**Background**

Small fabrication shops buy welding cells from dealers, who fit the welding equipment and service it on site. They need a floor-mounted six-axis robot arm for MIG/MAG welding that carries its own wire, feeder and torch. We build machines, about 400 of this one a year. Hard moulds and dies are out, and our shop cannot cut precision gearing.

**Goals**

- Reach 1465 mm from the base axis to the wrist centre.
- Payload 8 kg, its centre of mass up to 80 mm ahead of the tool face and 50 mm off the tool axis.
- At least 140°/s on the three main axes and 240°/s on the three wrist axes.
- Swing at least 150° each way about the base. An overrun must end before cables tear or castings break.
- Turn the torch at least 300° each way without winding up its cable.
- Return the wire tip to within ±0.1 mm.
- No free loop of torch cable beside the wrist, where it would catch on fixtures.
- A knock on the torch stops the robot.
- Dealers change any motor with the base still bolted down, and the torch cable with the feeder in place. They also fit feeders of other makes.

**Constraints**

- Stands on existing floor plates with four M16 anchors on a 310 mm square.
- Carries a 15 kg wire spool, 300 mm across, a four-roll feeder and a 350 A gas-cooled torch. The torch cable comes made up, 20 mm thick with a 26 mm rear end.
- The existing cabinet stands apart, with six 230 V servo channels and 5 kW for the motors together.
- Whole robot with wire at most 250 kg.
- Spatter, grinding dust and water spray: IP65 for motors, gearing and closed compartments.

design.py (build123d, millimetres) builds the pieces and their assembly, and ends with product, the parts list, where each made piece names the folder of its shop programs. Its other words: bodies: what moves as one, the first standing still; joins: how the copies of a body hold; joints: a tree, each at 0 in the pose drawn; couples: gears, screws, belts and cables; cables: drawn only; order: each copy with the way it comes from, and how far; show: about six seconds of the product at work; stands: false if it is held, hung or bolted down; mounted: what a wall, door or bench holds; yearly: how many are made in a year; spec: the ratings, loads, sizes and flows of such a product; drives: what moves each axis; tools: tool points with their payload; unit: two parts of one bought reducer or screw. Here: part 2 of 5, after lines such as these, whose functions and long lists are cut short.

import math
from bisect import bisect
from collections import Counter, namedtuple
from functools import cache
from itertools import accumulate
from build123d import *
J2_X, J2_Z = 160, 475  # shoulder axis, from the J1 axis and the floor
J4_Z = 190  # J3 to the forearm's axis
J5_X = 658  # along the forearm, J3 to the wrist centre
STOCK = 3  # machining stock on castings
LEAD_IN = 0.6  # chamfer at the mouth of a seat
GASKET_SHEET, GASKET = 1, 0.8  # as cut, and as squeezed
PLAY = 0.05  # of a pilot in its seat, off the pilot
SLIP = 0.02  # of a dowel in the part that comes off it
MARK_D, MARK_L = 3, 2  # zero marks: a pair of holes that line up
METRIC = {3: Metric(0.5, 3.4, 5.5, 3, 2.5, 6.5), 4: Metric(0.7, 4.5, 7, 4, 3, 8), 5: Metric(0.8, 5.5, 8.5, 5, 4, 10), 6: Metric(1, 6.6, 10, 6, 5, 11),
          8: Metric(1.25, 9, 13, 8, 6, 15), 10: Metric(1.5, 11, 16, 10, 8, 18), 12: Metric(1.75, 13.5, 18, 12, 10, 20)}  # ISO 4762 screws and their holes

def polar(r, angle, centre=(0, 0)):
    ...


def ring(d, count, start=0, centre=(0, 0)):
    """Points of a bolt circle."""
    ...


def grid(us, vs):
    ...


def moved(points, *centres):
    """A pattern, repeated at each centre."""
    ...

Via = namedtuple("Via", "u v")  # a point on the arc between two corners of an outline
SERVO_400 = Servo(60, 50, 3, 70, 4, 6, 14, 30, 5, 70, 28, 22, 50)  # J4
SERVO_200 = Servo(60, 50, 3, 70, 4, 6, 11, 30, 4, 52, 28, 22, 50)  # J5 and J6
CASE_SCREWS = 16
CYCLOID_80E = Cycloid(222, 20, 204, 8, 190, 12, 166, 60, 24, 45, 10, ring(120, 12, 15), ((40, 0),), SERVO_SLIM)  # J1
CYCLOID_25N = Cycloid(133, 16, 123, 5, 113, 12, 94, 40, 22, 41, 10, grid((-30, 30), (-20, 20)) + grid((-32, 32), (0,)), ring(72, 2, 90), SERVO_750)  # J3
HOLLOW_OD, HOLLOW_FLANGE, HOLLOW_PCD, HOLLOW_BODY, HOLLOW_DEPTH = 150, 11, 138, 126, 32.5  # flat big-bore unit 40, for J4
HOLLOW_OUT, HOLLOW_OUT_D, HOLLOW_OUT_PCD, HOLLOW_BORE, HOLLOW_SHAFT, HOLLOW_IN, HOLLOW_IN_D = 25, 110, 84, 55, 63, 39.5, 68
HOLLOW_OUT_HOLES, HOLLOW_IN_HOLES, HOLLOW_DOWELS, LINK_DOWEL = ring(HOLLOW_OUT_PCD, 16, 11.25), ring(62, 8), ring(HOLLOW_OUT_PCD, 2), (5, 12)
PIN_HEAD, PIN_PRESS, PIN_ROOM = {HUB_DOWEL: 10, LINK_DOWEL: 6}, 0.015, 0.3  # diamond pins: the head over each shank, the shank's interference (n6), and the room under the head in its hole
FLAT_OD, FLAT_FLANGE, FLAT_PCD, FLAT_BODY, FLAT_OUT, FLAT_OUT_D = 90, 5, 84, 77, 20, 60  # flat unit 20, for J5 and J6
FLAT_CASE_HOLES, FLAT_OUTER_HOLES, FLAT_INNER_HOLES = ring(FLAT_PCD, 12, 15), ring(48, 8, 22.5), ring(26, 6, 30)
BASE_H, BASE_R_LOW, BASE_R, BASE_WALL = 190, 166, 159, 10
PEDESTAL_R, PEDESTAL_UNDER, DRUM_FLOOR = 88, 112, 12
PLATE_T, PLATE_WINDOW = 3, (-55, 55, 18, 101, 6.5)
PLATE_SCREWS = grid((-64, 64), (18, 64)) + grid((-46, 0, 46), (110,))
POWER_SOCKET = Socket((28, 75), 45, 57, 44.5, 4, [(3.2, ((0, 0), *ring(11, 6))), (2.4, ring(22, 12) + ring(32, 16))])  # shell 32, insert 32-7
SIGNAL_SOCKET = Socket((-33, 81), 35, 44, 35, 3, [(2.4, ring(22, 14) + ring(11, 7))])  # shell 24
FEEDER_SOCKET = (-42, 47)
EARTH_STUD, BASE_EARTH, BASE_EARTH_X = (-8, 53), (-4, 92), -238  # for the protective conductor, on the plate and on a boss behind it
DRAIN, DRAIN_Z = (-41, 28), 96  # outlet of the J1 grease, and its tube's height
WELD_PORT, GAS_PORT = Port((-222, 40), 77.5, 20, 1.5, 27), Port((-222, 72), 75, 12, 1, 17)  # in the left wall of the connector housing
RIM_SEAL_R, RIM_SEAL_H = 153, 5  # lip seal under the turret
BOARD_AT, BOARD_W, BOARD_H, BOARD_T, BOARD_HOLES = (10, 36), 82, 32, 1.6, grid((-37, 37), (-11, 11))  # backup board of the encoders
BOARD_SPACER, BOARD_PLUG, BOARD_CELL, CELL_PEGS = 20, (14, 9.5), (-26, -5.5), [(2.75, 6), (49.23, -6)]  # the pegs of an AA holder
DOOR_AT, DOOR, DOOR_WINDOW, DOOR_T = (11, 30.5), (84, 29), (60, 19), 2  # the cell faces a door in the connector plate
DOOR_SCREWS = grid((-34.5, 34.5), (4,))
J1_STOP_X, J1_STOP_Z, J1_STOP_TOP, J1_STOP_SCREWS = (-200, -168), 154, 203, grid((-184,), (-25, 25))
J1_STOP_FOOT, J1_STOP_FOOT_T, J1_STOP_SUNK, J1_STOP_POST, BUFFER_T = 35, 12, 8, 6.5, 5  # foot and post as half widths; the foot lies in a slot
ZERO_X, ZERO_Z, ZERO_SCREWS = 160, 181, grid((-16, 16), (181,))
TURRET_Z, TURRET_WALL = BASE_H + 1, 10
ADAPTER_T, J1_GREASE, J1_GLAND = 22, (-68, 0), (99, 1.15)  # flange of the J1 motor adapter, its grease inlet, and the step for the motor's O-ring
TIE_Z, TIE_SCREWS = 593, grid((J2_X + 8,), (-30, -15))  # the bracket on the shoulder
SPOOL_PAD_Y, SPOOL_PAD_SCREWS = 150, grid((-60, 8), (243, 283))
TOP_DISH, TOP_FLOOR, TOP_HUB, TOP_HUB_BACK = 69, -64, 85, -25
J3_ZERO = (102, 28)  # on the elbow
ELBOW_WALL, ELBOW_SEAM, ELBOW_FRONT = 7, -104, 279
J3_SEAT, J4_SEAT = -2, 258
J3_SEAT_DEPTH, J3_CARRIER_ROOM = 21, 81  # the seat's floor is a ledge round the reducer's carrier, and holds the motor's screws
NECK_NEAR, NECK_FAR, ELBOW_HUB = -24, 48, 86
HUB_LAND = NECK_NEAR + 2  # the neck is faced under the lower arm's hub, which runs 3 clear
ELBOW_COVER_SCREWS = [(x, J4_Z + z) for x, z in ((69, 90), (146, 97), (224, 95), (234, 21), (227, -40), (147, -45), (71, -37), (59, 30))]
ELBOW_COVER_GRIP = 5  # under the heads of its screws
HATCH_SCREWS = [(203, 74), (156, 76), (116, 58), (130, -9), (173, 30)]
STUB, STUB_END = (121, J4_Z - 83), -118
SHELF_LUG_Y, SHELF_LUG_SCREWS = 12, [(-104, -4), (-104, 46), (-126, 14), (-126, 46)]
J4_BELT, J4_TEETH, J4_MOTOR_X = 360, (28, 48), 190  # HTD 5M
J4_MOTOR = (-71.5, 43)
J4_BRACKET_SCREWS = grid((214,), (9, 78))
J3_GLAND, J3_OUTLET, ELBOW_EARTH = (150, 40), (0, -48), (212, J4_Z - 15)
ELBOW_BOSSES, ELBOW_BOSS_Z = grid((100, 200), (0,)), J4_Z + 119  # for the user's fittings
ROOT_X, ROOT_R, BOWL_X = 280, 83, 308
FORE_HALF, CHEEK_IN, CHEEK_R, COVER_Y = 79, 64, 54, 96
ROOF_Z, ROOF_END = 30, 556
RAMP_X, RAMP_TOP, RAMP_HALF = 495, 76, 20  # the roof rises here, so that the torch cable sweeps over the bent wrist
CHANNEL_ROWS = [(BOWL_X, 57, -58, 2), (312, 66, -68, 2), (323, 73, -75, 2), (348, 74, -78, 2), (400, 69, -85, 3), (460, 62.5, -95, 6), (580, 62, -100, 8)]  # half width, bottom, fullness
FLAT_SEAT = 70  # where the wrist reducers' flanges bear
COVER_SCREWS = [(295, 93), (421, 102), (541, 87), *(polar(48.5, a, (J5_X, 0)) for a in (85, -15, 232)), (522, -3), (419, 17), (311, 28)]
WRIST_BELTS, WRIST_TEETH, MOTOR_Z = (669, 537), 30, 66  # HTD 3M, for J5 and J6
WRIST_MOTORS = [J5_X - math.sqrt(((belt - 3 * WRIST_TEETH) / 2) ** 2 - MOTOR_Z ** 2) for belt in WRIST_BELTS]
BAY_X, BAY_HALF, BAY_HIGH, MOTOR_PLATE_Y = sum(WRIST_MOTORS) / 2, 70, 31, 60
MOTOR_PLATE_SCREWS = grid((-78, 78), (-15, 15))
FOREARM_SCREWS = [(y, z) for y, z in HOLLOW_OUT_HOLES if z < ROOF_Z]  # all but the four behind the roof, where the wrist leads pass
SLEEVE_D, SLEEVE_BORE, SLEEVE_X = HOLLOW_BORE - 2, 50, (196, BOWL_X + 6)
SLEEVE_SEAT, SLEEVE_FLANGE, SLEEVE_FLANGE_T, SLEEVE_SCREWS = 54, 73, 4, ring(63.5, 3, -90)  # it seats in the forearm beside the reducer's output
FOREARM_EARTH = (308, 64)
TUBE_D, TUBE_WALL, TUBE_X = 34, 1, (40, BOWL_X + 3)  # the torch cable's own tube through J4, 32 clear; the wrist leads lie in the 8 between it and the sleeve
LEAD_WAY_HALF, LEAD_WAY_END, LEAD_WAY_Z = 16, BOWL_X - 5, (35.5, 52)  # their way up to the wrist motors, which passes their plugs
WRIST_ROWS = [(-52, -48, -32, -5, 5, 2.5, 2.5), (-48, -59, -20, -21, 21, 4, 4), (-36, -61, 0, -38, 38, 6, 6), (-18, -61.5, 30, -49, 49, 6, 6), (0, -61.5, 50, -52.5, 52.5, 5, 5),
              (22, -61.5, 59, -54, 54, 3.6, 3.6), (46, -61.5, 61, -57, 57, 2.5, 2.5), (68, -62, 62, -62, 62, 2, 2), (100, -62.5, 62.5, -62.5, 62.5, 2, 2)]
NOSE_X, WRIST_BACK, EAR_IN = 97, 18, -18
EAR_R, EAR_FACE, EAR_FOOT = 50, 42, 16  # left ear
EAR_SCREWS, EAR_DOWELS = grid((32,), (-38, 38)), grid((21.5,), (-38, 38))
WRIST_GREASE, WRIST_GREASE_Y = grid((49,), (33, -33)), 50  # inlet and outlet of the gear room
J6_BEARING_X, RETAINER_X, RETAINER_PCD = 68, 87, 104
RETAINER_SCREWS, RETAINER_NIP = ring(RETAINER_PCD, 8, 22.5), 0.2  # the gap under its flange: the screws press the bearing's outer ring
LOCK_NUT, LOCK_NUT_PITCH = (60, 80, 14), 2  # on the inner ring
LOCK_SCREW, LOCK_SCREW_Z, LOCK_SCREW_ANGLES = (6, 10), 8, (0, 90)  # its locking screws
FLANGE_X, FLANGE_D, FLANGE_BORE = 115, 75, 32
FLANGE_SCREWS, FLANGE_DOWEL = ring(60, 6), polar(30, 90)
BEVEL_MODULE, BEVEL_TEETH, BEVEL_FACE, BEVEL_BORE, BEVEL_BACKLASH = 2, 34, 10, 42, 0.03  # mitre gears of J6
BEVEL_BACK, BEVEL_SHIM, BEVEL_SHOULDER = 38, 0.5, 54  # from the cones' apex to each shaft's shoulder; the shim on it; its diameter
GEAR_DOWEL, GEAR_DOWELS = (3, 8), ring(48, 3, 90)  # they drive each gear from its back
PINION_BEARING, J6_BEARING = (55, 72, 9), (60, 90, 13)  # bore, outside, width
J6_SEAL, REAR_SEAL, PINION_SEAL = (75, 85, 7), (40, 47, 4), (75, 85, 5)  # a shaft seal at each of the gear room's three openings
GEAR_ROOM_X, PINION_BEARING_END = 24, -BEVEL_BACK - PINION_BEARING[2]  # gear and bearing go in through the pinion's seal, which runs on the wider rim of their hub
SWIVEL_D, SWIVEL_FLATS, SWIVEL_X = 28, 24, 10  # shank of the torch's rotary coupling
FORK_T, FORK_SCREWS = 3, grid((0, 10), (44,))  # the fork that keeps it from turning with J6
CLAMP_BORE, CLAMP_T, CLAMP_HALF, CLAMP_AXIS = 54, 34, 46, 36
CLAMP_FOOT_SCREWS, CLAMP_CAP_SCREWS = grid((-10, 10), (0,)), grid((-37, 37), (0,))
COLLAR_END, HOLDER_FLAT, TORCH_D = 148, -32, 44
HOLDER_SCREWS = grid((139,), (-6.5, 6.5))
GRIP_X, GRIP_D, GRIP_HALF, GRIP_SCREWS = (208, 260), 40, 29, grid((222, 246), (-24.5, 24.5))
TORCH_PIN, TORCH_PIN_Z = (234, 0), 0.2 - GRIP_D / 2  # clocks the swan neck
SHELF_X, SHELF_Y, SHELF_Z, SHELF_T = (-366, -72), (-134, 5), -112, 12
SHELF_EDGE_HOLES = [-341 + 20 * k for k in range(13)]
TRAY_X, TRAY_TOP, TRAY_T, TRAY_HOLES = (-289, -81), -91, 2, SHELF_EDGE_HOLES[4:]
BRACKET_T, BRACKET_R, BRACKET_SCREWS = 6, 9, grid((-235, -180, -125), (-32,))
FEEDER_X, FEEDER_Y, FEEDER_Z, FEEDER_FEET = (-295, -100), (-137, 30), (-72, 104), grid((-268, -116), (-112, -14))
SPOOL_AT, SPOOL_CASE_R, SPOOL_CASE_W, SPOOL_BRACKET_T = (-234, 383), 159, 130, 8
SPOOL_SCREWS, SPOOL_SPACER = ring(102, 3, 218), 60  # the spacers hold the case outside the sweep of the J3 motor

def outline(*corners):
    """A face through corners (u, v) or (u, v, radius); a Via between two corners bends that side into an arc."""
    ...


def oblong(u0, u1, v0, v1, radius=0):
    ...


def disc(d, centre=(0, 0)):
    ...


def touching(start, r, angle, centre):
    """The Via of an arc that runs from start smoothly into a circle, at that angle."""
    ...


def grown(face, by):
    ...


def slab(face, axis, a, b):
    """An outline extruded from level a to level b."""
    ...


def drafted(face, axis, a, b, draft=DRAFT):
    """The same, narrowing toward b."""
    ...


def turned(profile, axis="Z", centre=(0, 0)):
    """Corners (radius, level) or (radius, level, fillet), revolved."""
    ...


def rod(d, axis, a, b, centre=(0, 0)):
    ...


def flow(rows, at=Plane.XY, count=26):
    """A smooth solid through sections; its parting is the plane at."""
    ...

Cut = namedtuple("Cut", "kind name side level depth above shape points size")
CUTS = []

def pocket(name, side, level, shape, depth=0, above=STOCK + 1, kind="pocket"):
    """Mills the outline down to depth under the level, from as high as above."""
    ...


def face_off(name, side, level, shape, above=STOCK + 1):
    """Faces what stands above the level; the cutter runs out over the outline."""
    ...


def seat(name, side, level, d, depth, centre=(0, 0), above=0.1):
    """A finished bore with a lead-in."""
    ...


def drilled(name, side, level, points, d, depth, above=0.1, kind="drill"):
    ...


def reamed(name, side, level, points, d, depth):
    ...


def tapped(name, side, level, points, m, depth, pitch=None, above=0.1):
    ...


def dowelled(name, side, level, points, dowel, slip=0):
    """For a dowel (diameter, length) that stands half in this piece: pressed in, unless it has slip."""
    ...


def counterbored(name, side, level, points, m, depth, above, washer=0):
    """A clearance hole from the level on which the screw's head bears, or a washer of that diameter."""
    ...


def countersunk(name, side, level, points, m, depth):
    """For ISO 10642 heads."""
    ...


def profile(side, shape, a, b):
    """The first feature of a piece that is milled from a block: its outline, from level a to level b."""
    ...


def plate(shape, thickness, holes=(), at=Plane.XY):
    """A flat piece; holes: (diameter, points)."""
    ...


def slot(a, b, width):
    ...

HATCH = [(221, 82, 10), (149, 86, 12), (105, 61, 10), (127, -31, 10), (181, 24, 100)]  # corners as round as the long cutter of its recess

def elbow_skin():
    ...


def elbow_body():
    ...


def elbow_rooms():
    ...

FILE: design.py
def make_elbow_housing():
    unit, j4 = CYCLOID_25N, (0, J4_Z)
    with BuildPart() as elbow:
        add(elbow_body())
        add(elbow_rooms(), mode=Mode.SUBTRACT)
        face_off("cover face", "-Y", ELBOW_SEAM, oblong(35, 256, J4_Z - 57, J4_Z + 115))
        tapped("cover screws", "-Y", ELBOW_SEAM, ELBOW_COVER_SCREWS, 4, 8)
        tapped("earth screw", "-Y", ELBOW_SEAM, [ELBOW_EARTH], 4, 8)
        tapped("J4 bracket screws", "-Y", ELBOW_SEAM, moved(J4_BRACKET_SCREWS, j4), 5, 14)
        face_off("conduit boss", "-Y", STUB_END, disc(54, STUB))
        drilled("harness way", "-Y", STUB_END, [STUB], 23.5, 56)
        tapped("conduit fitting", "-Y", STUB_END, [STUB], 25, 14, 1.5)
        face_off("shelf lug", "-Y", SHELF_LUG_Y, oblong(-150, -89, -40, 70), SHELF_LUG_Y + 1)
        tapped("shelf bracket screws", "-Y", SHELF_LUG_Y, SHELF_LUG_SCREWS, 8, 23)
        pocket("land under the arm's hub", "-Y", HUB_LAND, disc(2 * TOP_HUB + 8))
        pocket("J3 case recess", "-Y", J3_SEAT, disc(152), above=24)
        seat("J3 reducer seat", "-Y", J3_SEAT, unit.spigot, J3_SEAT_DEPTH)
        pocket("room for the J3 carrier", "-Y", J3_SEAT + J3_SEAT_DEPTH, disc(J3_CARRIER_ROOM), unit.rear + 3 - J3_SEAT_DEPTH, 0.1)
        tapped("J3 case screws", "-Y", J3_SEAT, ring(unit.pcd, CASE_SCREWS, 11.25), unit.m, 12)
        pocket("hatch recess", "-Y", NECK_NEAR, grown(outline(*HATCH), 0.4), 3 + GASKET, 8)
        tapped("hatch screws", "-Y", NECK_NEAR + 3 + GASKET, HATCH_SCREWS, 3, 7)
        tapped("zero hole", "-Y", NECK_NEAR - 6, [J3_ZERO], 6, 8)
        drilled("J4 zero mark", "-Y", -ROOT_R - 2, [(ELBOW_FRONT - 4, J4_Z)], MARK_D, MARK_L, 2.5)
        pocket("J3 motor face", "+Y", J3_SEAT + unit.motor, disc(118))
        seat("J3 motor seat", "+Y", J3_SEAT + unit.motor, unit.servo.pilot, 16)
        tapped("J3 motor screws", "+Y", J3_SEAT + unit.motor, ring(unit.servo.pcd, 4, 45), 6, 14)
        tapped("J3 grease outlet", "+Y", J3_SEAT + unit.motor, [J3_OUTLET], 8, 22, 1)
        pocket("gland spot face", "+Y", NECK_FAR - 1, disc(36, J3_GLAND))
        tapped("gland thread", "+Y", NECK_FAR - 1, [J3_GLAND], 25, 12, 1.5)
        face_off("J4 rim", "+X", ELBOW_FRONT, disc(184, j4))
        pocket("J4 flange recess", "+X", J4_SEAT, disc(HOLLOW_OD + 3, j4), above=22)
        seat("J4 reducer seat", "+X", J4_SEAT, HOLLOW_BODY, 38, j4)
        tapped("J4 case screws", "+X", J4_SEAT, ring(HOLLOW_PCD, 12, 15, j4), 5, 12)
        tapped("accessory bosses", "+Z", ELBOW_BOSS_Z, ELBOW_BOSSES, 6, 9)
    return elbow.part


def fore_outline():
    """Side of the forearm and of its covers."""
    wrist, top, bottom = (J5_X, 0), (286, 98), (304, 19)
    return outline((*top, 10), touching(top, CHEEK_R, 66, wrist), polar(CHEEK_R, 66, wrist), Via(*polar(CHEEK_R, 0, wrist)), polar(CHEEK_R, -112, wrist), touching(bottom, CHEEK_R, -112, wrist), (*bottom, 12))


@cache
def forearm_body():
    half = FORE_HALF + STOCK
    with BuildPart() as body:
        for side in (-1, 1):
            add(drafted(grown(fore_outline(), 1.5), "Y", 0, side * half, 1.1))
        add(rod(2 * ROOT_R, "X", ROOT_X - STOCK, 400).cut(slab(outline((314, -90), Via(336, -24), (395, 14), (405, 14), (405, -90)), "Y", -90, 90)))
    return body.part


def bay_outline():
    return oblong(BAY_X - BAY_HALF, BAY_X + BAY_HALF, MOTOR_Z - BAY_HIGH, MOTOR_Z + BAY_HIGH, 10.5)


@cache
def forearm_rooms():
    with BuildPart() as under:  # the bowl, the channel of the torch cable and the fork
        add(flow([(x, -half, half, low, ROOF_Z + 0.5, n, 4) for x, half, low, n in CHANNEL_ROWS], count=20))
        add(slab(oblong(ROOF_END, 745, -CHEEK_IN, CHEEK_IN, 14), "Z", -110, 130))
        add(slab(outline((RAMP_X, ROOF_Z - 10), (RAMP_X, ROOF_Z), (ROOF_END + 2, RAMP_TOP), (ROOF_END + 2, ROOF_Z - 10)), "Y", -RAMP_HALF, RAMP_HALF))
    with BuildPart() as bay:  # room of the wrist motors
        add(slab(grown(bay_outline(), -STOCK), "Y", -115, 115))
        add(slab(oblong(310, 350, MOTOR_Z - 27, MOTOR_Z + 29, 8), "Y", -46, 46))
        add(slab(oblong(338, 350, MOTOR_Z - 12, MOTOR_Z + 27, 4), "Y", -58, 0))
    lightening = outline((508, 37, 6), (547, 37, 6), (547, 76, 6), (508, 86, 6))
    return [under.part, bay.part, *(slab(lightening, "Y", side * (RAMP_HALF + 8), side * 115) for side in (-1, 1))]


def plate_outline(clear=0):
    """Of a wrist motor's plate, about its middle."""
    x, z = 88 + 4 * clear, 30 + clear
    return outline((-x, -z + 8, 5), (-x + 17, -z, 5), (x - 17, -z, 5), (x, -z + 8, 5), (x, z - 8, 5), (x - 17, z, 5), (-x + 17, z, 5), (-x, z - 8, 5))


SLEEVE_FACE = J4_SEAT + HOLLOW_OUT + SLEEVE_FLANGE_T + 0.5  # cut in one set-up with the output's seat, so that the sleeve runs true in the reducer


def make_forearm():
    wrist, out = (J5_X, 0), J4_SEAT + HOLLOW_OUT
    with BuildPart() as forearm:
        add(forearm_body())
        add(forearm_rooms(), mode=Mode.SUBTRACT)
        for side, sign in (("+Y", 1), ("-Y", -1)):
            face_off("cover face", side, sign * FORE_HALF, grown(fore_outline(), 4), 5)
            tapped("cover screws", side, sign * FORE_HALF, COVER_SCREWS, 4, 9)
            pocket("reducer flange recess", side, sign * FORE_HALF, disc(FLAT_OD + 0.6, wrist), FORE_HALF - FLAT_SEAT, 0.1)
            seat("reducer seat", side, sign * FLAT_SEAT, FLAT_BODY, FLAT_SEAT - CHEEK_IN + 1, wrist)
            tapped("reducer screws", side, sign * FLAT_SEAT, moved(FLAT_CASE_HOLES, wrist), 3, 7.5)
            pocket("motor plate recess", side, sign * FORE_HALF, Pos(BAY_X, MOTOR_Z) * plate_outline(1), FORE_HALF - MOTOR_PLATE_Y, 0.1)
            pocket("motor bay", side, sign * MOTOR_PLATE_Y, bay_outline(), MOTOR_PLATE_Y + 0.5, 0.1)
            tapped("motor plate screws", side, sign * MOTOR_PLATE_Y, moved(MOTOR_PLATE_SCREWS, (BAY_X, MOTOR_Z)), 4, 9)
        tapped("earth screw", "-Y", -FORE_HALF, [FOREARM_EARTH], 4, 9)
        face_off("root face", "-X", ROOT_X, disc(2 * ROOT_R + 6))
        seat("J4 output seat", "-X", ROOT_X, HOLLOW_OUT_D, out - ROOT_X)
        pocket("recess of the sleeve's flange", "-X", out, disc(SLEEVE_FLANGE + 0.6), SLEEVE_FLANGE_T + 0.5, 0.1)
        seat("sleeve seat", "-X", SLEEVE_FACE, SLEEVE_SEAT, BOWL_X - SLEEVE_FACE + 2)
        tapped("sleeve screws", "-X", SLEEVE_FACE, SLEEVE_SCREWS, 3, 8)
        dowelled("J4 dowels", "-X", out, HOLLOW_DOWELS, LINK_DOWEL)
        pocket("way of the wrist leads", "-X", out, oblong(-LEAD_WAY_HALF, LEAD_WAY_HALF, 0, LEAD_WAY_Z[1], 6.5), LEAD_WAY_END - out, 0.1)
        pocket("way into the motor room", "-X", LEAD_WAY_END, oblong(-LEAD_WAY_HALF, LEAD_WAY_HALF, *LEAD_WAY_Z, 6.5), 17, 0.1)
        countersunk("J4 output screws", "+X", BOWL_X, FOREARM_SCREWS, 5, BOWL_X - out + 1)
        drilled("J4 zero mark", "-Y", -ROOT_R, [(ROOT_X + 3, 0)], MARK_D, MARK_L)
        drilled("J5 zero mark", "+X", J5_X + CHEEK_R, [(CHEEK_IN + 4, 0)], MARK_D, MARK_L, 1)
    return forearm.part


@cache
def wrist_body():
    with BuildPart() as body:
        add(flow(WRIST_ROWS))
        add(slab(outline((-70, EAR_IN), (WRIST_BACK - STOCK, EAR_IN, 4), (WRIST_BACK - STOCK, 80), (-70, 80)), "Z", -70, 70), mode=Mode.SUBTRACT)  # way of the torch cable
    return body.part


@cache
def wrist_rooms():
    with BuildPart() as room:  # of the mitre gears
        add(turned([(0, 27), (31, 27, 4), (32, J6_BEARING_X + STOCK), (42, J6_BEARING_X + STOCK), (42, 135), (0, 135)], "X"))
        add(turned([(0, -37), (30, -37, 4), (31, -95), (0, -95)], "Y"))
    return [room.part]


def make_wrist_body():
    floor, behind_nut = RETAINER_X - RETAINER_NIP, J6_BEARING_X - LOCK_NUT[2] - 1
    with BuildPart() as wrist:
        add(wrist_body())
        add(wrist_rooms(), mode=Mode.SUBTRACT)
        face_off("nose", "+X", NOSE_X, disc(132))
        pocket("retainer recess", "+X", NOSE_X, disc(116.4), NOSE_X - floor, 0.1)
        seat("J6 bearing seat", "+X", floor, J6_BEARING[1], floor - J6_BEARING_X)
        pocket("room for the lock nut", "+X", J6_BEARING_X, disc(LOCK_NUT[1] + 2), J6_BEARING_X - behind_nut, 0.1)
        pocket("room for the gear", "+X", behind_nut, disc(74), behind_nut - GEAR_ROOM_X, 0.1)
        seat("seat of the rear seal", "+X", GEAR_ROOM_X, REAR_SEAL[1], REAR_SEAL[2])
        pocket("way of the tool flange", "+X", GEAR_ROOM_X - REAR_SEAL[2], disc(REAR_SEAL[0] + 2), 6, 0.1)
        tapped("retainer screws", "+X", floor, RETAINER_SCREWS, 4, 9)
        mouth = PINION_BEARING_END - PINION_SEAL[2]
        pocket("room for the J6 reducer", "-Y", mouth, disc(PINION_SEAL[1] + 4), above=11)
        seat("seat of the pinion seal", "-Y", mouth, PINION_SEAL[1], PINION_SEAL[2])
        seat("pinion bearing seat", "-Y", PINION_BEARING_END, PINION_BEARING[1] + 0.02, PINION_BEARING[2] + 0.5)  # the outer ring slides in, and floats
        pocket("room for the pinion", "-Y", 0.5 - BEVEL_BACK, disc(71.5), BEVEL_BACK - 25.5, 0.1)
        pocket("room for the left ear", "+Y", EAR_FACE - 0.5, disc(2 * EAR_R + 3), above=22)
        for point in WRIST_GREASE:
            pocket("grease plug spot face", "+Y", WRIST_GREASE_Y, disc(14, point), above=9)
        drilled("grease ways", "+Y", WRIST_GREASE_Y, WRIST_GREASE, 5, 40)
        tapped("grease plugs", "+Y", WRIST_GREASE_Y, WRIST_GREASE, 8, 10, 1)
        drilled("J5 zero mark", "+Y", 61.5, [(CHEEK_R + 6, 0)], MARK_D, MARK_L, 1)
        pocket("back face", "-X", WRIST_BACK, oblong(EAR_IN + 0.5, 80, -70, 70, 9), above=9)
        tapped("ear screws", "-X", WRIST_BACK, EAR_SCREWS, 6, 15)
        tapped("fork screws", "-X", WRIST_BACK, FORK_SCREWS, 4, 9)
        dowelled("ear dowels", "-X", WRIST_BACK, EAR_DOWELS, LINK_DOWEL)
    return wrist.part


COVER_DEPTH, COVER_WALL = COVER_Y - FORE_HALF - GASKET, 4


def cover_opening():
    """Inside the rim of a forearm cover, with a lug for each screw."""
    opening = grown(fore_outline(), -4.5)
    for point in COVER_SCREWS:
        opening = opening.cut(disc(10, point))
    return opening.faces().sort_by(SortBy.AREA)[-1]

@cache
def fore_cover_body(sign):
    """A forearm cover with its rim on y = 0; sign 1 is the left one."""
    with BuildPart() as room:
        add(drafted(grown(fore_outline(), -4.5), "Y", -STOCK - 1, COVER_DEPTH - COVER_WALL + 0.5, 4))
        fillet(room.faces().sort_by(Axis.Y)[-1].edges(), 3)
        add([turned([(0, -5), (4.9, -5), (5.6, COVER_DEPTH), (0, COVER_DEPTH)], "Y", p) for p in COVER_SCREWS], mode=Mode.SUBTRACT)
    with BuildPart() as body:
        add(drafted(grown(fore_outline(), 0.2), "Y", -STOCK, COVER_DEPTH))
        fillet(body.faces().sort_by(Axis.Y)[-1].edges(), 6)
        add(room.part, mode=Mode.SUBTRACT)
        if sign < 0:
            mirror(about=Plane.XZ, mode=Mode.REPLACE)
    return body.part


def fore_cover(sign):
    outer, inner = ("+Y", "-Y")[::sign]
    with BuildPart() as cover:
        add(fore_cover_body(sign))
        face_off("rim", inner, 0, grown(fore_outline(), 5))
        counterbored("cover screws", outer, sign * 8, COVER_SCREWS, 4, 9, COVER_DEPTH - 7)
    return cover.part


def make_left_cover():
    return fore_cover(1)


def make_right_cover():
    return fore_cover(-1)


ELBOW_COVER_STOCK = 2
ELBOW_COVER_ROOM = [(x, J4_Z + z, r) for x, z, r in ((69, -31, 16), (226, -31, 14), (226, 88, 6), (69, 88, 20))]


@cache
def elbow_cover_body():
    with BuildPart() as body:
        add(elbow_skin().split(Plane.XZ.offset(-ELBOW_SEAM + GASKET - ELBOW_COVER_STOCK)))
        add(drafted(grown(outline(*ELBOW_COVER_ROOM), 2), "Y", ELBOW_SEAM + 2, ELBOW_SEAM - 15, 12), mode=Mode.SUBTRACT)
    return body.part


def make_elbow_cover():
    with BuildPart() as cover:
        add(elbow_cover_body())
        face_off("rim", "+Y", ELBOW_SEAM - GASKET, oblong(35, 256, J4_Z - 70, J4_Z + 115))
        counterbored("cover screws", "-Y", ELBOW_SEAM - GASKET - ELBOW_COVER_GRIP, ELBOW_COVER_SCREWS, 4, ELBOW_COVER_GRIP + 1, 20)
    return cover.part


# ================================================================ turned pieces: corners (radius, level) round their section
def lathe_part(corners, axis):
    add(turned(corners, axis))
    CUTS.append(Cut("turned", "section", "+" + axis, 0, 0, 0, corners, None, None))


def make_j1_motor_adapter():
    """Carries the J1 motor on the reducer's case; z = 0 bears on the case."""
    unit, out = CYCLOID_80E, (CYCLOID_80E.od - 4 * PLAY) / 2
    spigot, pilot, top = unit.spigot / 2, unit.servo.pilot / 2, unit.motor
    gland, step = J1_GLAND[0] / 2, top - J1_GLAND[1]
    with BuildPart() as adapter:
        lathe_part([(spigot + 1, 0), (out - 0.5, 0), (out, 0.5), (out, ADAPTER_T - 1), (out - 1, ADAPTER_T), (86, ADAPTER_T), (86, top - 1), (85, top), (gland, top), (gland, step), (pilot + 0.3, step),
                    (pilot, step - 0.3), (pilot, unit.rear + 3), (73, unit.rear + 3), (73, unit.spigot_l + 1), (spigot, unit.spigot_l + 1), (spigot, 1)], "Z")
        drilled("case screws", "+Z", ADAPTER_T, ring(unit.pcd, CASE_SCREWS, 11.25), METRIC[8].clear, ADAPTER_T + 1)
        tapped("motor screws", "+Z", top, ring(unit.servo.pcd, 4, 45), unit.servo.m, 12)
        tapped("grease inlet", "+Z", top, [J1_GREASE], 8, 20.5, 1)
    return adapter.part


def pulley_r(teeth, pitch):
    """Over the teeth of an HTD pulley."""
    return teeth * pitch / (2 * math.pi) - {3: 0.38, 5: 0.57}[pitch]


J4_PULLEY_R, J4_PULLEY_W = round(pulley_r(J4_TEETH[1], 5), 2), 14
GROOVE_R, GROOVE_DEPTH, GROOVE_FLANK, TOOTH_TIP_R = 1.65, 2.2, 6, 0.5  # HTD 5M, to ISO 13050


def htd_groove():
    """Half a groove on the x axis: its bottom's centre, the two ends of its flank, and the centre of the tooth's rounded tip."""
    bottom, along, out = Vector(J4_PULLEY_R - GROOVE_DEPTH + GROOVE_R, 0), Vector(polar(1, GROOVE_FLANK)), Vector(polar(1, GROOVE_FLANK + 90))
    beside = bottom + out * (GROOVE_R + TOOTH_TIP_R)
    flank = math.sqrt((J4_PULLEY_R - TOOTH_TIP_R) ** 2 - beside.dot(out) ** 2) - beside.dot(along)
    return bottom, bottom + out * GROOVE_R, bottom + out * GROOVE_R + along * flank, beside + along * flank


def make_j4_pulley():
    """Hollow, HTD 5M; z = 0 bears on the reducer's input."""
    tip, pilot, bore = J4_PULLEY_R, HOLLOW_IN_D / 2 + PLAY / 2, HOLLOW_BORE / 2
    bottom, low, high, corner = htd_groove()
    crest = corner.normalized() * tip
    half = [low, high, corner + ((high + crest) / 2 - corner).normalized() * TOOTH_TIP_R, crest, crest + Vector(1, 0)]
    upper, lower = ([(Via if k == 2 else lambda *p: p)(p.X, side * p.Y) for k, p in enumerate(half)] for side in (1, -1))
    with BuildPart() as pulley:
        lathe_part([(bore, 0), (pilot, 0), (pilot, -1.6), (pilot + 0.4, -2), (pilot + 1.3, -2), (pilot + 1.3, 0), (tip, 0), (tip, J4_PULLEY_W - 0.5), (tip - 0.5, J4_PULLEY_W), (bore + 0.5, J4_PULLEY_W), (bore, J4_PULLEY_W - 0.5)], "Z")
        gap = slab(outline(*upper, *lower[::-1], Via(bottom.X - GROOVE_R, 0)), "Z", -0.3, J4_PULLEY_W + 1)
        with PolarLocations(0, J4_TEETH[1]):
            add(gap, mode=Mode.SUBTRACT)
        drilled("screws", "+Z", J4_PULLEY_W, HOLLOW_IN_HOLES, METRIC[3].clear, J4_PULLEY_W + 3)
    return pulley.part


def make_j4_cable_sleeve():
    """Keeps the wrist leads off the spinning bore of the J4 reducer, and carries the torch cable's tube."""
    (back, front), pilot, r, bore = SLEEVE_X, (SLEEVE_SEAT - PLAY) / 2, SLEEVE_D / 2, SLEEVE_BORE / 2
    rim, under, grip, lip = SLEEVE_FLANGE / 2, SLEEVE_FACE - SLEEVE_FLANGE_T, (TUBE_D - 0.2) / 2, TUBE_D / 2 - TUBE_WALL
    with BuildPart() as sleeve:
        lathe_part([(bore + 0.6, back), (r, back), (r, under), (rim, under), (rim, SLEEVE_FACE), (pilot, SLEEVE_FACE), (pilot, front - 1), (pilot - 1, front), (lip + 2, front), (lip, front - 2), (lip, TUBE_X[1]),
                    (grip, TUBE_X[1]), (grip, LEAD_WAY_END + LEAD_IN), (grip + LEAD_IN, LEAD_WAY_END), (bore, LEAD_WAY_END), (bore, back + 0.6)], "X")
        pocket("window of the wrist leads", "+Z", rim, oblong(under - 2, LEAD_WAY_END - 0.5, -LEAD_WAY_HALF, LEAD_WAY_HALF, 3.5), 18, 0.1)
        countersunk("screws", "-X", under, SLEEVE_SCREWS, 3, SLEEVE_FLANGE_T + 1)
    return sleeve.part


def make_j4_cable_tube():
    """Turns with the forearm."""
    with BuildPart() as tube:
        with BuildSketch(Plane.YZ.offset(TUBE_X[0])):
            Circle(TUBE_D / 2)
            Circle(TUBE_D / 2 - TUBE_WALL, mode=Mode.SUBTRACT)
        extrude(amount=TUBE_X[1] - TUBE_X[0])
    return tube.part


def make_pinion_hub():
    """Carries the mitre pinion and the bearing of the wrist's right ear on the J6 reducer's output."""
    gear, journal, back = (BEVEL_BORE - PLAY) / 2, PINION_BEARING[0] / 2 + 0.005, -(FLAT_SEAT - FLAT_OUT)
    end, rim, cup = PINION_BEARING_END, PINION_SEAL[0] / 2, FLAT_OUT_D / 2 + PLAY / 2
    with BuildPart() as hub:
        lathe_part([(5, back), (cup, back), (cup, back - 1.6), (cup + 0.4, back - 2), (rim, back - 2), (rim, end - 1.4), (rim - 0.4, end - 0.7), (29.5, end - 0.7), (29.5, end), (journal, end), (journal, -BEVEL_BACK - 0.5),
                    (BEVEL_SHOULDER / 2, -BEVEL_BACK), (gear, -BEVEL_BACK), (gear, -28.6), (gear - 0.6, -28), (5, -28)], "Y")
        counterbored("screws", "+Y", -34, FLAT_INNER_HOLES, 4, 17, 6.1)
        dowelled("gear dowels", "+Y", -BEVEL_BACK, GEAR_DOWELS, GEAR_DOWEL)
    return hub.part


THREAD_RELIEF = (J6_BEARING_X - 3, J6_BEARING_X + 0.5, 57)  # from, to, diameter
RETAINER_GROOVE = (82.4, 85.1, J6_BEARING[1] - 3.2)  # for an O-ring with a cord of 2
THREAD_X, FLANGE_BACK = J6_BEARING_X - LOCK_NUT[2] - 1, WRIST_BACK + 0.5


def groove_corners(groove, r):
    a, b, d = groove
    return (r, a), (d / 2, a), (d / 2, b), (r, b)


def make_tool_flange():
    """The hollow J6 shaft; its face has a pilot of 50 H7, six M4 on 60 and a dowel of 4."""
    gear, journal, bore, r = BEVEL_BORE / 2 - 0.04, J6_BEARING[0] / 2 + 0.005, FLANGE_BORE / 2, FLANGE_D / 2
    shoulder, back, track = J6_BEARING_X + J6_BEARING[2], FLANGE_BACK, REAR_SEAL[0] / 2
    with BuildPart() as flange:
        lathe_part([(bore + 1, back), (track - 0.8, back), (track, back + 1.5), (track, GEAR_ROOM_X + 1), (gear, GEAR_ROOM_X + 2), (gear, BEVEL_BACK), (BEVEL_SHOULDER / 2, BEVEL_BACK),
                    (BEVEL_SHOULDER / 2, THREAD_X), (journal - 1.3, THREAD_X), (journal, THREAD_X + 1.3), *groove_corners(THREAD_RELIEF, journal),
                    (journal, shoulder), (35, shoulder), (35, shoulder + 3), (r - 0.6, shoulder + 3), (r, shoulder + 3.6), (r, FLANGE_X - 1), (r - 1, FLANGE_X), (25.5, FLANGE_X), (25, FLANGE_X - 0.5), (25, FLANGE_X - 5), (23, FLANGE_X - 5),
                    (23, 72), (bore, 64), (bore, back + 1)], "X")
        tapped("tool screws", "+X", FLANGE_X, FLANGE_SCREWS, 4, 9)
        reamed("dowel", "+X", FLANGE_X, [FLANGE_DOWEL], 4, 6)
        dowelled("gear dowels", "-X", BEVEL_BACK, GEAR_DOWELS, GEAR_DOWEL)
        drilled("J6 zero mark", "+Z", r, [(FLANGE_X - 8, 0)], MARK_D, MARK_L)
    return flange.part


RETAINER_FRONT, RETAINER_RING_R, RETAINER_RING_X = NOSE_X - 1, 46, NOSE_X + 3  # the raised ring holds the lip seal


def make_bearing_retainer():
    spigot, back, seal, nose = (J6_BEARING[1] - PLAY) / 2, J6_BEARING_X + J6_BEARING[2], J6_SEAL[1] / 2, RETAINER_RING_X
    with BuildPart() as retainer:
        lathe_part([(39, back), (spigot - 0.5, back), (spigot, back + 0.5), *groove_corners(RETAINER_GROOVE, spigot), (spigot, RETAINER_X), (58, RETAINER_X), (58, RETAINER_FRONT - 0.6), (57.4, RETAINER_FRONT), (RETAINER_RING_R, RETAINER_FRONT),
                    (RETAINER_RING_R, nose - 0.6), (RETAINER_RING_R - 0.6, nose), (seal + LEAD_IN, nose), (seal, nose - LEAD_IN), (seal, nose - J6_SEAL[2]), (39, nose - J6_SEAL[2])], "X")
        counterbored("screws", "+X", RETAINER_FRONT - 4, RETAINER_SCREWS, 4, 6, 4.1)
        drilled("J6 zero mark", "+X", RETAINER_FRONT, [(0, RETAINER_PCD / 2)], MARK_D, MARK_L)
    return retainer.part


def make_torch_collar():
    """Its bore takes the torch's tail, so that a knock on the neck doesn't pry at the holder's two screws."""
    r, pilot, bore = FLANGE_D / 2, 25 - PLAY, TORCH_D / 2 + PLAY
    with BuildPart() as collar:
        lathe_part([(bore, FLANGE_X - 4), (pilot - 0.5, FLANGE_X - 4), (pilot, FLANGE_X - 3.5), (pilot, FLANGE_X), (r - 0.4, FLANGE_X), (r, FLANGE_X + 0.4), (r, COLLAR_END - 0.5), (r - 0.5, COLLAR_END),
                    (35, COLLAR_END), (35, COLLAR_END - 2), (bore + LEAD_IN, COLLAR_END - 2), (bore, COLLAR_END - 2 - LEAD_IN)], "X")
        counterbored("flange screws", "+X", FLANGE_X + 13, FLANGE_SCREWS, 4, 14, COLLAR_END - FLANGE_X - 12)
        reamed("dowel", "-X", FLANGE_X, [FLANGE_DOWEL], 4.02, 6)
        pocket("holder flat", "-Z", HOLDER_FLAT, oblong(131, 165, -30, 30, 7), above=6.5)
        tapped("holder screws", "-Z", HOLDER_FLAT, HOLDER_SCREWS, 5, 13)
    return collar.part


# ================================================================ milled pieces
def make_j1_stop():
    """It bears the drive's peak torque; in a crash its soft post folds and brakes the arm before a casting breaks, and it is renewed."""
    foot, post, top = J1_STOP_FOOT, J1_STOP_POST, J1_STOP_Z + J1_STOP_FOOT_T
    with BuildPart() as stop:
        profile("+X", outline((-foot, J1_STOP_Z), (foot, J1_STOP_Z), (foot, top), (post, top, 8.3), (post, J1_STOP_TOP), (-post, J1_STOP_TOP), (-post, top, 8.3), (-foot, top)), *J1_STOP_X)
        drilled("screws", "-Z", J1_STOP_Z, J1_STOP_SCREWS, METRIC[10].clear, J1_STOP_FOOT_T + 1)
    return stop.part


def make_shoulder_bracket():
    x, z = J2_X, TIE_Z
    with BuildPart() as bracket:
        profile("-Y", outline((x - 10, z), (x + 22, z), (x + 22, z + 13), (x - 34, z + 13), (x - 34, z + 7), (x - 10, z + 7, 4)), -8, -42)
        pocket("notch", "+Z", z + 13, slot((x - 20, -46), (x - 20, -40), 5), 7, 0.1)
        counterbored("screws", "+Z", z + 7, TIE_SCREWS, 5, 8, 6.1)
    return bracket.part


def make_clamp_saddle():
    """Lower half of a conduit clamp; its foot lies on y = 0."""
    r, split, half = CLAMP_BORE / 2, CLAMP_AXIS, CLAMP_HALF
    with BuildPart() as saddle:
        profile("+Z", outline((-24, 0), (24, 0), (half, 20, 3), (half, split), (r, split), Via(0, split - r), (-r, split), (-half, split), (-half, 20, 3)), -CLAMP_T / 2, CLAMP_T / 2)
        counterbored("foot screws", "+Y", 4.5, CLAMP_FOOT_SCREWS, 6, 5.5, 12)
        tapped("cap screws", "+Y", split, CLAMP_CAP_SCREWS, 5, 11)
    return saddle.part


def make_clamp_cap():
    r, split, half, centre = CLAMP_BORE / 2, CLAMP_AXIS, CLAMP_HALF, (0, CLAMP_AXIS)
    with BuildPart() as cap:
        profile("+Z", outline((r, split), (half, split), (half, split + 9, 2), polar(r + 8, 58, centre), Via(0, split + r + 8), polar(r + 8, 122, centre), (-half, split + 9, 2), (-half, split), (-r, split), Via(0, split + r)), -CLAMP_T / 2, CLAMP_T / 2)
        counterbored("screws", "+Y", split + 7, CLAMP_CAP_SCREWS, 5, 8, 16)
    return cap.part


def make_wrist_ear():
    """Joins the wrist body to the J5 reducer's output."""
    out, rim = FLAT_SEAT - FLAT_OUT, CHEEK_IN - 2
    with BuildPart() as ear:
        profile("+Y", disc(2 * EAR_R), EAR_FOOT, rim)
        pocket("room for the reducer", "+Y", rim, disc(FLAT_BODY + 2), rim - out - 2, 0.1)
        seat("output seat", "+Y", out + 2, FLAT_OUT_D, 2)
        for shape in (oblong(-65, WRIST_BACK - 12, -65, 65), oblong(WRIST_BACK, 65, -65, 65), oblong(-10, 35, -28, 28)):  # all but the two feet
            pocket("inner face", "-Y", EAR_FOOT, shape, EAR_FACE - EAR_FOOT, 0.1)
        counterbored("output screws", "-Y", EAR_FACE + 4, FLAT_OUTER_HOLES, 4, 7, 4.1)
        drilled("foot screws", "-X", WRIST_BACK - 12, EAR_SCREWS, METRIC[6].clear, 13)
        reamed("dowels", "-X", WRIST_BACK - 12, EAR_DOWELS, LINK_DOWEL[0] + SLIP, 13)
    return ear.part


def make_torch_holder():
    start, end = GRIP_X
    with BuildPart() as holder:
        profile("-Y", outline((132, HOLDER_FLAT), (132, -39), (140, -46), (236, -46), (end, -30), (end, -0.5), (start, -0.5), (start, HOLDER_FLAT, 8.5)), GRIP_HALF, -GRIP_HALF)
        pocket("bed of the torch", "+X", end, disc(GRIP_D), end - start + 1, 0.1, "fit")
        for side in (-1, 1):
            pocket("flank of the bar", "-Z", -46, oblong(115, end + 15, *sorted((side * 15, side * 45))), 21.5, 0.1)  # it runs on as a step under the grip
        counterbored("collar screws", "-Z", HOLDER_FLAT - 7, HOLDER_SCREWS, 5, 8, 7.1)
        tapped("cap screws", "+Z", -0.5, GRIP_SCREWS, 4, 10)
        reamed("clocking pin", "+Z", TORCH_PIN_Z, [TORCH_PIN], 4, 7)
    return holder.part


def make_torch_cap():
    r, half = GRIP_D / 2, GRIP_HALF
    foot = math.sqrt(r * r - 0.25)
    with BuildPart() as cap:
        profile("+X", outline((foot, 0.5), (half, 0.5), (half, 12), (13, 26), (-13, 26), (-half, 12), (-half, 0.5), (-foot, 0.5), Via(0, r)), *GRIP_X)
        counterbored("screws", "+Z", 8, GRIP_SCREWS, 4, 8.5, 14)
    return cap.part


J4_ANGLE, J4_BRACKET_L = (70, 35, 5), 86  # steel angle


def j4_bracket_angle():
    long, short, t = J4_ANGLE
    x, y, (_, middle) = J4_MOTOR_X, ELBOW_SEAM - t, J4_MOTOR
    return slab(outline((x, y), (x + short, y), (x + short, y + t), (x + t, y + t), (x + t, y + long), (x, y + long)), "Z", middle - J4_BRACKET_L / 2, middle + J4_BRACKET_L / 2)


def make_j4_motor_bracket():
    """Slides on its slots to tension the J4 belt."""
    t = J4_ANGLE[2]
    x, y = J4_MOTOR_X, ELBOW_SEAM - t
    with BuildPart() as bracket:
        add(j4_bracket_angle())
        seat("motor pilot", "-X", x, SERVO_400.pilot, t + 1, J4_MOTOR)
        tapped("motor screws", "-X", x, ring(SERVO_400.pcd, 4, 45, J4_MOTOR), 4, t + 1.5)
        for u, v in J4_BRACKET_SCREWS:
            pocket("slot", "-Y", y, slot((u, v - 2.5), (u, v + 2.5), METRIC[5].clear), t + 0.5, 0.1)
    return bracket.part


# ================================================================ sheet pieces
def connector_outline():
    return outline((-71, 10, 5), (71, 10, 5), (71, 118, 28), (-71, 118, 28))


def socket_screws(s):
    return grid((-s.pitch / 2, s.pitch / 2), (-s.pitch / 2, s.pitch / 2))


def make_connector_plate():
    """Its inner face lies on x = 0. Round the earth stud it is masked, and stays bare."""
    with BuildPart() as panel:
        add(plate(connector_outline().cut(door_outline(DOOR_WINDOW)), -PLATE_T, [(METRIC[5].clear, PLATE_SCREWS), *((s.d + 0.6, [s.at]) for s in (POWER_SOCKET, SIGNAL_SOCKET)),
                                                   (16.4, [FEEDER_SOCKET]), (12.4, [DRAIN]), (METRIC[4].clear, [EARTH_STUD])], Plane.YZ))
        for s in (POWER_SOCKET, SIGNAL_SOCKET):
            tapped("socket screws", "-X", -PLATE_T, moved(socket_screws(s), s.at), s.m, PLATE_T + 1.5)
        tapped("board spacers", "-X", -PLATE_T, moved(BOARD_HOLES, BOARD_AT), 3, PLATE_T + 1)
        tapped("door screws", "-X", -PLATE_T, moved(DOOR_SCREWS, DOOR_AT), 3, PLATE_T + 1)
    return panel.part


def door_outline(size):
    return Pos(DOOR_AT) * oblong(-size[0] / 2, size[0] / 2, -size[1] / 2, size[1] / 2, 3)


def make_battery_door():
    """The cell is changed through it, with the connector plate in place."""
    return plate(door_outline(DOOR), -DOOR_T, [(METRIC[3].clear, moved(DOOR_SCREWS, DOOR_AT))], Plane.YZ)


def make_door_gasket():
    return plate(door_outline(DOOR).cut(door_outline(DOOR_WINDOW)), -GASKET_SHEET, [(METRIC[3].clear, moved(DOOR_SCREWS, DOOR_AT))], Plane.YZ)


def make_connector_gasket():
    return plate(connector_outline().cut(oblong(*PLATE_WINDOW)), -GASKET_SHEET, [(METRIC[5].clear, PLATE_SCREWS)], Plane.YZ)


def make_backup_board():
    return plate(oblong(-BOARD_W / 2, BOARD_W / 2, -BOARD_H / 2, BOARD_H / 2), BOARD_T, [(3.2, BOARD_HOLES), (2.64, moved(CELL_PEGS, BOARD_CELL))])


def make_zero_plate():
    """The notch lines up with the turret's lug at J1 = 0."""
    return plate(outline((-23, -6, 1), (23, -6, 1), (23, 6, 1), (2, 6), (0, 3), (-2, 6), (-23, 6, 1)), 2, [(METRIC[3].clear, [(y, 0) for y, _ in ZERO_SCREWS])])


def make_stop_buffer():
    return plate(oblong(-16, 16, -9, 9, 2), BUFFER_T)


def make_gear_shim():
    """Chosen from 0.3 to 0.7 thick on a dry run, to set the mesh of the mitre gears."""
    return plate(disc(BEVEL_SHOULDER), BEVEL_SHIM, [(BEVEL_BORE + 0.3, [(0, 0)]), (GEAR_DOWEL[0] + 0.3, GEAR_DOWELS)])


def make_swivel_fork():
    """Goes over the torch cable onto the flats of the rotary coupling, so that J6 turns the torch and not the cable."""
    jaw, tine = SWIVEL_FLATS / 2 + 0.2, SWIVEL_FLATS / 2 + 4.5
    shape = outline((jaw, -10), (tine, -10, 1.5), (tine, 18, 6), (15, 26, 6), (15, 50, 4), (-6, 50, 4), (-6, 30, 6), (-tine, 18, 6), (-tine, -10, 1.5), (-jaw, -10), (-jaw, 16, 6), (jaw, 16, 6))
    return plate(shape, -FORK_T, [(METRIC[4].clear, FORK_SCREWS)], Plane.YZ)


def make_hatch():
    """Its outer face lies on y = 0."""
    with BuildPart() as hatch:
        add(plate(outline(*HATCH), -3, at=Plane.XZ))
        countersunk("screws", "-Y", 0, HATCH_SCREWS, 3, 4)
    return hatch.part


def make_hatch_gasket():
    return plate(outline(*HATCH).cut(grown(outline(*HATCH), -14)), -GASKET_SHEET, [(METRIC[3].clear, HATCH_SCREWS)], Plane.XZ)


def make_elbow_gasket():
    rim = Plane.XZ.offset(-ELBOW_SEAM + GASKET)
    face = rim.to_local_coords(elbow_skin().split(rim).faces().filter_by(GeomType.PLANE)[0])
    return plate(face.cut(grown(outline(*ELBOW_COVER_ROOM), 1.5)), GASKET_SHEET, [(METRIC[4].clear, ELBOW_COVER_SCREWS)], Plane.XZ)


def make_forearm_gasket():
    return plate(fore_outline().cut(cover_opening()), -GASKET_SHEET, [(METRIC[4].clear, COVER_SCREWS)], Plane.XZ)


MOTOR_PLATE_T, MOTOR_OFFSET = 6, (WRIST_MOTORS[0] - BAY_X, 0)
LEAD_WINDOW = (2, 66, -21, 21, 6)  # clear of the leads at both ends of the slots


def make_motor_plate():
    """Slides on its slots to tension a wrist belt; the window is for the other motor's leads."""
    shape = plate_outline().cut(disc(SERVO_200.pilot + 0.3, MOTOR_OFFSET), oblong(*LEAD_WINDOW), *[slot((u - 2.5, v), (u + 2.5, v), METRIC[4].clear) for u, v in MOTOR_PLATE_SCREWS])
    with BuildPart() as carrier:
        add(plate(shape, MOTOR_PLATE_T))
        tapped("motor screws", "+Z", MOTOR_PLATE_T, ring(SERVO_200.pcd, 4, 45, MOTOR_OFFSET), 4, MOTOR_PLATE_T + 1.5)
    return carrier.part


SHELF_HOLES = grid((-345, -325), (-110, -87, -64, -41, -18)) + grid((-285, -265), (-100, -64))  # for other makes of feeder


def make_feeder_shelf():
    """Insulates the feeder, which carries the welding voltage, from the arm."""
    with BuildPart() as shelf:
        profile("-Z", oblong(*SHELF_X, *SHELF_Y, 3), SHELF_Z + SHELF_T, SHELF_Z)
        drilled("spare holes", "-Z", SHELF_Z, SHELF_HOLES, 6.6, SHELF_T + 1)
        tapped("bracket screws", "-Z", SHELF_Z, BRACKET_SCREWS, 5, SHELF_T + 2)
        for side, y in zip(("-Y", "+Y"), SHELF_Y):
            tapped("tray screws", side, y, grid(SHELF_EDGE_HOLES, (SHELF_Z + SHELF_T / 2,)), 5, 12)
    return shelf.part


def make_feeder_tray():
    (a, b), t, top, low = SHELF_Y, TRAY_T, TRAY_TOP, SHELF_Z + 0.5
    with BuildPart() as tray:
        add(slab(outline((a, low), (a, top - t, t), (b, top - t, t), (b, low), (b + t, low), (b + t, top, 2 * t), (a - t, top, 2 * t), (a - t, low)), "X", *TRAY_X))
        add([rod(METRIC[5].clear, "Y", a - 3, b + 3, p) for p in grid(TRAY_HOLES, (SHELF_Z + SHELF_T / 2,))], mode=Mode.SUBTRACT)
        add([rod(METRIC[5].clear, "Z", top - 3, top + 1, p) for p in FEEDER_FEET], mode=Mode.SUBTRACT)
    return tray.part


BRACKET_TOP, BRACKET_X, BRACKET_REACH = J4_Z + SHELF_Z, (-252, -92), -48
BRACKET_WEB = [(BRACKET_X[0], 56), (-112, -24, 10), (BRACKET_X[1], -24, 6)]  # lower edge, in the elbow's frame


def make_shelf_bracket():
    y, t, r, top = SHELF_LUG_Y, BRACKET_T, BRACKET_R, BRACKET_TOP
    with BuildPart() as bracket:
        add(slab(outline((y, -30), (y, top, r + t), (BRACKET_REACH, top), (BRACKET_REACH, top - t), (y - t, top - t, r), (y - t, -30)), "X", *BRACKET_X))
        add(slab(outline((BRACKET_X[0], top + 1), *BRACKET_WEB, (BRACKET_X[1], top + 1)), "Y", -60, 20), mode=Mode.INTERSECT)
        add([rod(METRIC[8].clear, "Y", 0, 20, p) for p in SHELF_LUG_SCREWS], mode=Mode.SUBTRACT)
        add([rod(METRIC[5].clear, "Z", top - t - 1, top + 1, p) for p in BRACKET_SCREWS], mode=Mode.SUBTRACT)
    return bracket.part


def make_spool_bracket():
    """Its inner face lies on y = 0."""
    shape = outline((20, 231, 8), (20, 295, 8), (-85, 295, 30), polar(66, 35, SPOOL_AT), Via(*polar(66, 130, SPOOL_AT)), polar(66, 222, SPOOL_AT), (-135, 231, 40))
    return plate(shape, -SPOOL_BRACKET_T, [(METRIC[8].clear, SPOOL_PAD_SCREWS + moved(SPOOL_SCREWS, SPOOL_AT))], Plane.XZ)


# ================================================================ standard parts
def revolved(*corners):
    """A part turned about Z from corners (radius, z)."""
    with BuildPart() as part:
        with BuildSketch(Plane.XZ) as sketch:
            add(outline(*corners))
        revolve(sketch.sketch, Axis.Z)
    return part.part


def with_socket(part, top, key, depth):
    with BuildPart() as screw:
        add(part)
        with BuildSketch(Plane.XY.offset(top)):
            RegularPolygon(key / 2, 6, major_radius=False)
        extrude(amount=-depth, mode=Mode.SUBTRACT)
    return screw.part


@cache
def cap_screw(m, length):
    """ISO 4762"""
    size, r = METRIC[m], m / 2
    return with_socket(revolved((0, -length), (0.78 * r, -length), (r, 0.24 * r - length), (r, 0), (size.head / 2, 0), (size.head / 2, 0.9 * m), (0.45 * size.head, m), (0, m)), m, size.key, 0.55 * m)


@cache
def button_screw(m, length):
    """ISO 7380"""
    r, head, high = m / 2, {3: 2.85, 4: 3.8, 5: 4.75, 6: 5.25}[m], 0.55 * m
    return with_socket(revolved((0, -length), (0.78 * r, -length), (r, 0.24 * r - length), (r, 0), (head, 0), (head, 0.15 * high), Via(0.76 * head, 0.7 * high), (0.41 * head, high), (0, high)), high, 0.62 * m, 0.3 * m)


@cache
def sunk_screw(m, length):
    """ISO 10642"""
    r, head = m / 2, 1.12 * m
    return with_socket(revolved((0, -length), (0.8 * r, -length), (r, 0.2 * r - length), (r, r - head), (head, 0), (0, 0)), 0, 0.62 * m, 0.4 * m)


@cache
def set_screw(m, length):
    """ISO 4026"""
    return with_socket(revolved((0, -length), (0.35 * m, -length), (m / 2, 0.15 * m - length), (m / 2, 0), (0, 0)), 0, m / 2, 2)


@cache
def make_grease_plug():
    """M8x1, with a sealing ring captive in its collar"""
    return with_socket(revolved((0, -8), (4, -8), (4, 0), (6, 0), (6, 3), (0, 3)), 3, 4, 4)


def hexagon(flats, a, b):
    return slab(outline(*ring(flats / math.cos(math.pi / 6), 6)), "Z", a, b)


def nut(m, flats, high):
    with BuildPart() as part:
        add(hexagon(flats, 0, high))
        Hole(m / 2)
    return part.part


@cache
def hoop(bore, outside, width):
    return revolved((bore / 2, 0), (outside / 2, 0), (outside / 2, width), (bore / 2, width))

@cache
def o_ring(bore, cord):
    with BuildPart() as torus:
        Torus((bore + cord) / 2, cord / 2)
    return torus.part


def bearing_ring(size, outer):
    a, b, w = size[0] / 2, size[1] / 2, size[2]
    p, h = (a + b) / 2, 0.26 * w
    if outer:
        return revolved((p + 0.25, 0), (b - 0.5, 0), (b, 0.5), (b, w - 0.5), (b - 0.5, w), (p + 0.25, w), (p + 0.25, w / 2 + h), (p + 0.05 + h, w / 2), (p + 0.25, w / 2 - h))
    return revolved((a + 0.5, 0), (p - 0.25, 0), (p - 0.25, w / 2 - h), (p, w / 2 - h), (p + h, w / 2), (p, w / 2 + h), (p - 0.25, w / 2 + h), (p - 0.25, w), (a + 0.5, w), (a, w - 0.5), (a, 0.5))


def lip_seal(size):
    """Drawn free: its lip is smaller than the shaft, and its rim larger than the seat. Its open side, on z = 0, faces the grease."""
    a, b, w = size[0] / 2, size[1] / 2 + 0.12, size[2]
    t = (b - a) / 4
    return revolved((b - t, 0), (b, 0), (b, w), (a + 0.6 * t, w), (a + 0.8 * t, 0.55 * w), (a - 0.3 * t, 0.35 * w), (a + 0.8 * t, 0.1 * w), (a + 1.7 * t, 0.1 * w), (a + 1.7 * t, w - t), (b - t, w - t))


def make_rim_seal():
    """Its lip, drawn free, presses on the turret's underside."""
    r, tip = RIM_SEAL_R, RIM_SEAL_H + TURRET_Z - BASE_H + 0.4
    return revolved((r - 5, 0), (r, 0), (r, 3), (r - 3, 3), (r - 0.5, tip - 1), (r - 1.5, tip), (r - 5, 3.5))


def make_lock_nut():
    """Its narrow face, on z = 0, bears on the bearing's inner ring; two radial screws press their brass tips into the shaft's thread."""
    bore, r, high = LOCK_NUT[0] / 2, LOCK_NUT[1] / 2, LOCK_NUT[2]
    with BuildPart() as part:
        add(revolved((bore, 0), (r - 3.5, 0), (r, 2), (r, high), (bore, high)))
        with PolarLocations(r, 4, 45):
            Box(6, 7, 2 * high, mode=Mode.SUBTRACT)
        add([rod(LOCK_SCREW[0], "X", bore - 1, r + 1, (0, LOCK_SCREW_Z)).rotate(Axis.Z, a) for a in LOCK_SCREW_ANGLES], mode=Mode.SUBTRACT)
    return part.part


def make_v_ring():
    """Drawn free: its body is smaller than the tube, and its lip stands beyond the face on z = 0."""
    r = TUBE_D / 2 - 0.3
    return revolved((r, 3), (r + 1, 3), (r + 3.6, -0.3), (r + 4.3, 0.2), (r + 2.3, 3), (r + 4, 3), (r + 4, 6.5), (r + 3, 7.5), (r, 7.5))


@cache
def dowel(d, length):
    """ISO 2338"""
    r, c = d / 2, d / 10
    return revolved((0, 0), (r - c, 0), (r, c), (r, length - c), (r - c, length), (0, length))


@cache
def diamond_pin(d, length):
    """Its head, f7, from z = 0 to half its length, is relieved along x and bears on two lands."""
    wide = PIN_HEAD[d, length]
    r, head, c, land, side = (d + PIN_PRESS) / 2, (wide - SLIP) / 2, d / 10, wide / 10, 0.35 * wide
    with BuildPart() as pin:
        add(revolved((0, 0), (head - c, 0), (head, c), (head, length / 2), (r, length / 2), (r, length - c), (r - c, length), (0, length)))
        for way in (-1, 1):
            add(slab(outline((way * land, -wide / 2), (way * wide, -wide / 2), (way * wide, wide / 2), (way * land, wide / 2), (way * side, 0)), "Z", 0, length / 2), mode=Mode.SUBTRACT)
    return pin.part


@cache
def make_core_plug():
    return revolved((0, 0), (20.05, 0), (20.05, 8), (18.8, 8), (18.8, 1.2), (0, 1.2))


@cache
def make_board_spacer():
    """M3 male and female"""
    with BuildPart() as spacer:
        add([hexagon(5.5, 0, BOARD_SPACER), rod(3, "Z", -3, 0)])
        add(rod(3, "Z", BOARD_SPACER - 6, BOARD_SPACER), mode=Mode.SUBTRACT)
    return spacer.part


def panel_socket(s):
    r, half = s.d / 2, s.flange / 2
    with BuildPart() as socket:
        add(plate(oblong(-half, half, -half, half, 4), 3, [(s.m + 0.3, socket_screws(s))]))
        add(revolved((0, -14), (r, -14), (r, 0), (r + 1.5, 0), (r + 1.5, 14), (r + 3.5, 14), (r + 3.5, 34), (r + 0.5, 37), (r - 2.5, 37), (r - 2.5, 20), (0, 20)))
        with Locations((0, r - 2.5, 29)):  # key
            Box(3, 4, 14)
        add([rod(d, "Z", 10, 21, p) for d, points in s.contacts for p in points], mode=Mode.SUBTRACT)
    return socket.part


def make_feeder_socket():
    return revolved((0, -10), (8, -10), (8, 0), (11, 0), (11, 4), (9, 4), (9, 14), (11, 14), (11, 28), (7, 30), (7, 38), (4.5, 38), (4.5, 26), (0, 26))


LUG_T, LUG_WASHER_T = 0.8, 0.5


@cache
def make_earth_lug():
    """Ring terminal; its wire leaves along x."""
    with BuildPart() as lug:
        add(plate(disc(8.5).fuse(oblong(0, 8, -1.7, 1.7)).faces()[0], LUG_T, [(4.3, [(0, 0)])]))
        add(rod(4, "X", 7, 12, (0, 2)))
        add(rod(2.4, "X", 7, 12, (0, 2)), mode=Mode.SUBTRACT)
    return lug.part


DRAIN_TUBE = 6


def make_drain_elbow():
    """Push-in elbow; the tube goes in from -x."""
    axis = (0, PEDESTAL_UNDER - 2 - DRAIN_Z)
    with BuildPart() as elbow:
        add([rod(10, "Z", -7, 0), hexagon(13, 0, 5), rod(12, "Z", 5, axis[1]), rod(12.8, "X", 6.4, -21, axis)])
        add([rod(4.2, "Z", -7, axis[1]), rod(4.2, "X", 2, -4, axis), rod(DRAIN_TUBE, "X", -4, -21, axis)], mode=Mode.SUBTRACT)
    return elbow.part


def make_drain_port():
    """Bulkhead fitting: the tube is pushed in below, and a plug closes it above."""
    with BuildPart() as port:
        add([rod(12, "Z", 0, 7), hexagon(14, -5, 0), rod(12, "Z", -22, -5)])
        add([rod(8, "Z", -2, 7), rod(4.2, "Z", -6, -2), rod(DRAIN_TUBE, "Z", -22, -6)], mode=Mode.SUBTRACT)
    return port.part


PORT_IN = 19  # from the face of a port to the line that leaves it inside


def make_weld_port():
    """Insulated feed-through: a bayonet pin for the welding source's lead outside, a stud for the lug inside."""
    r = WELD_PORT.m / 2
    return revolved((0, -PORT_IN - 7), (5, -PORT_IN - 7), (5, -PORT_IN + 7), (r, -PORT_IN + 7), (r, 0), (WELD_PORT.collar / 2, 0), (WELD_PORT.collar / 2, 22), (11, 22), (11, 6), (6.5, 6), (6.5, 20), (0, 20))
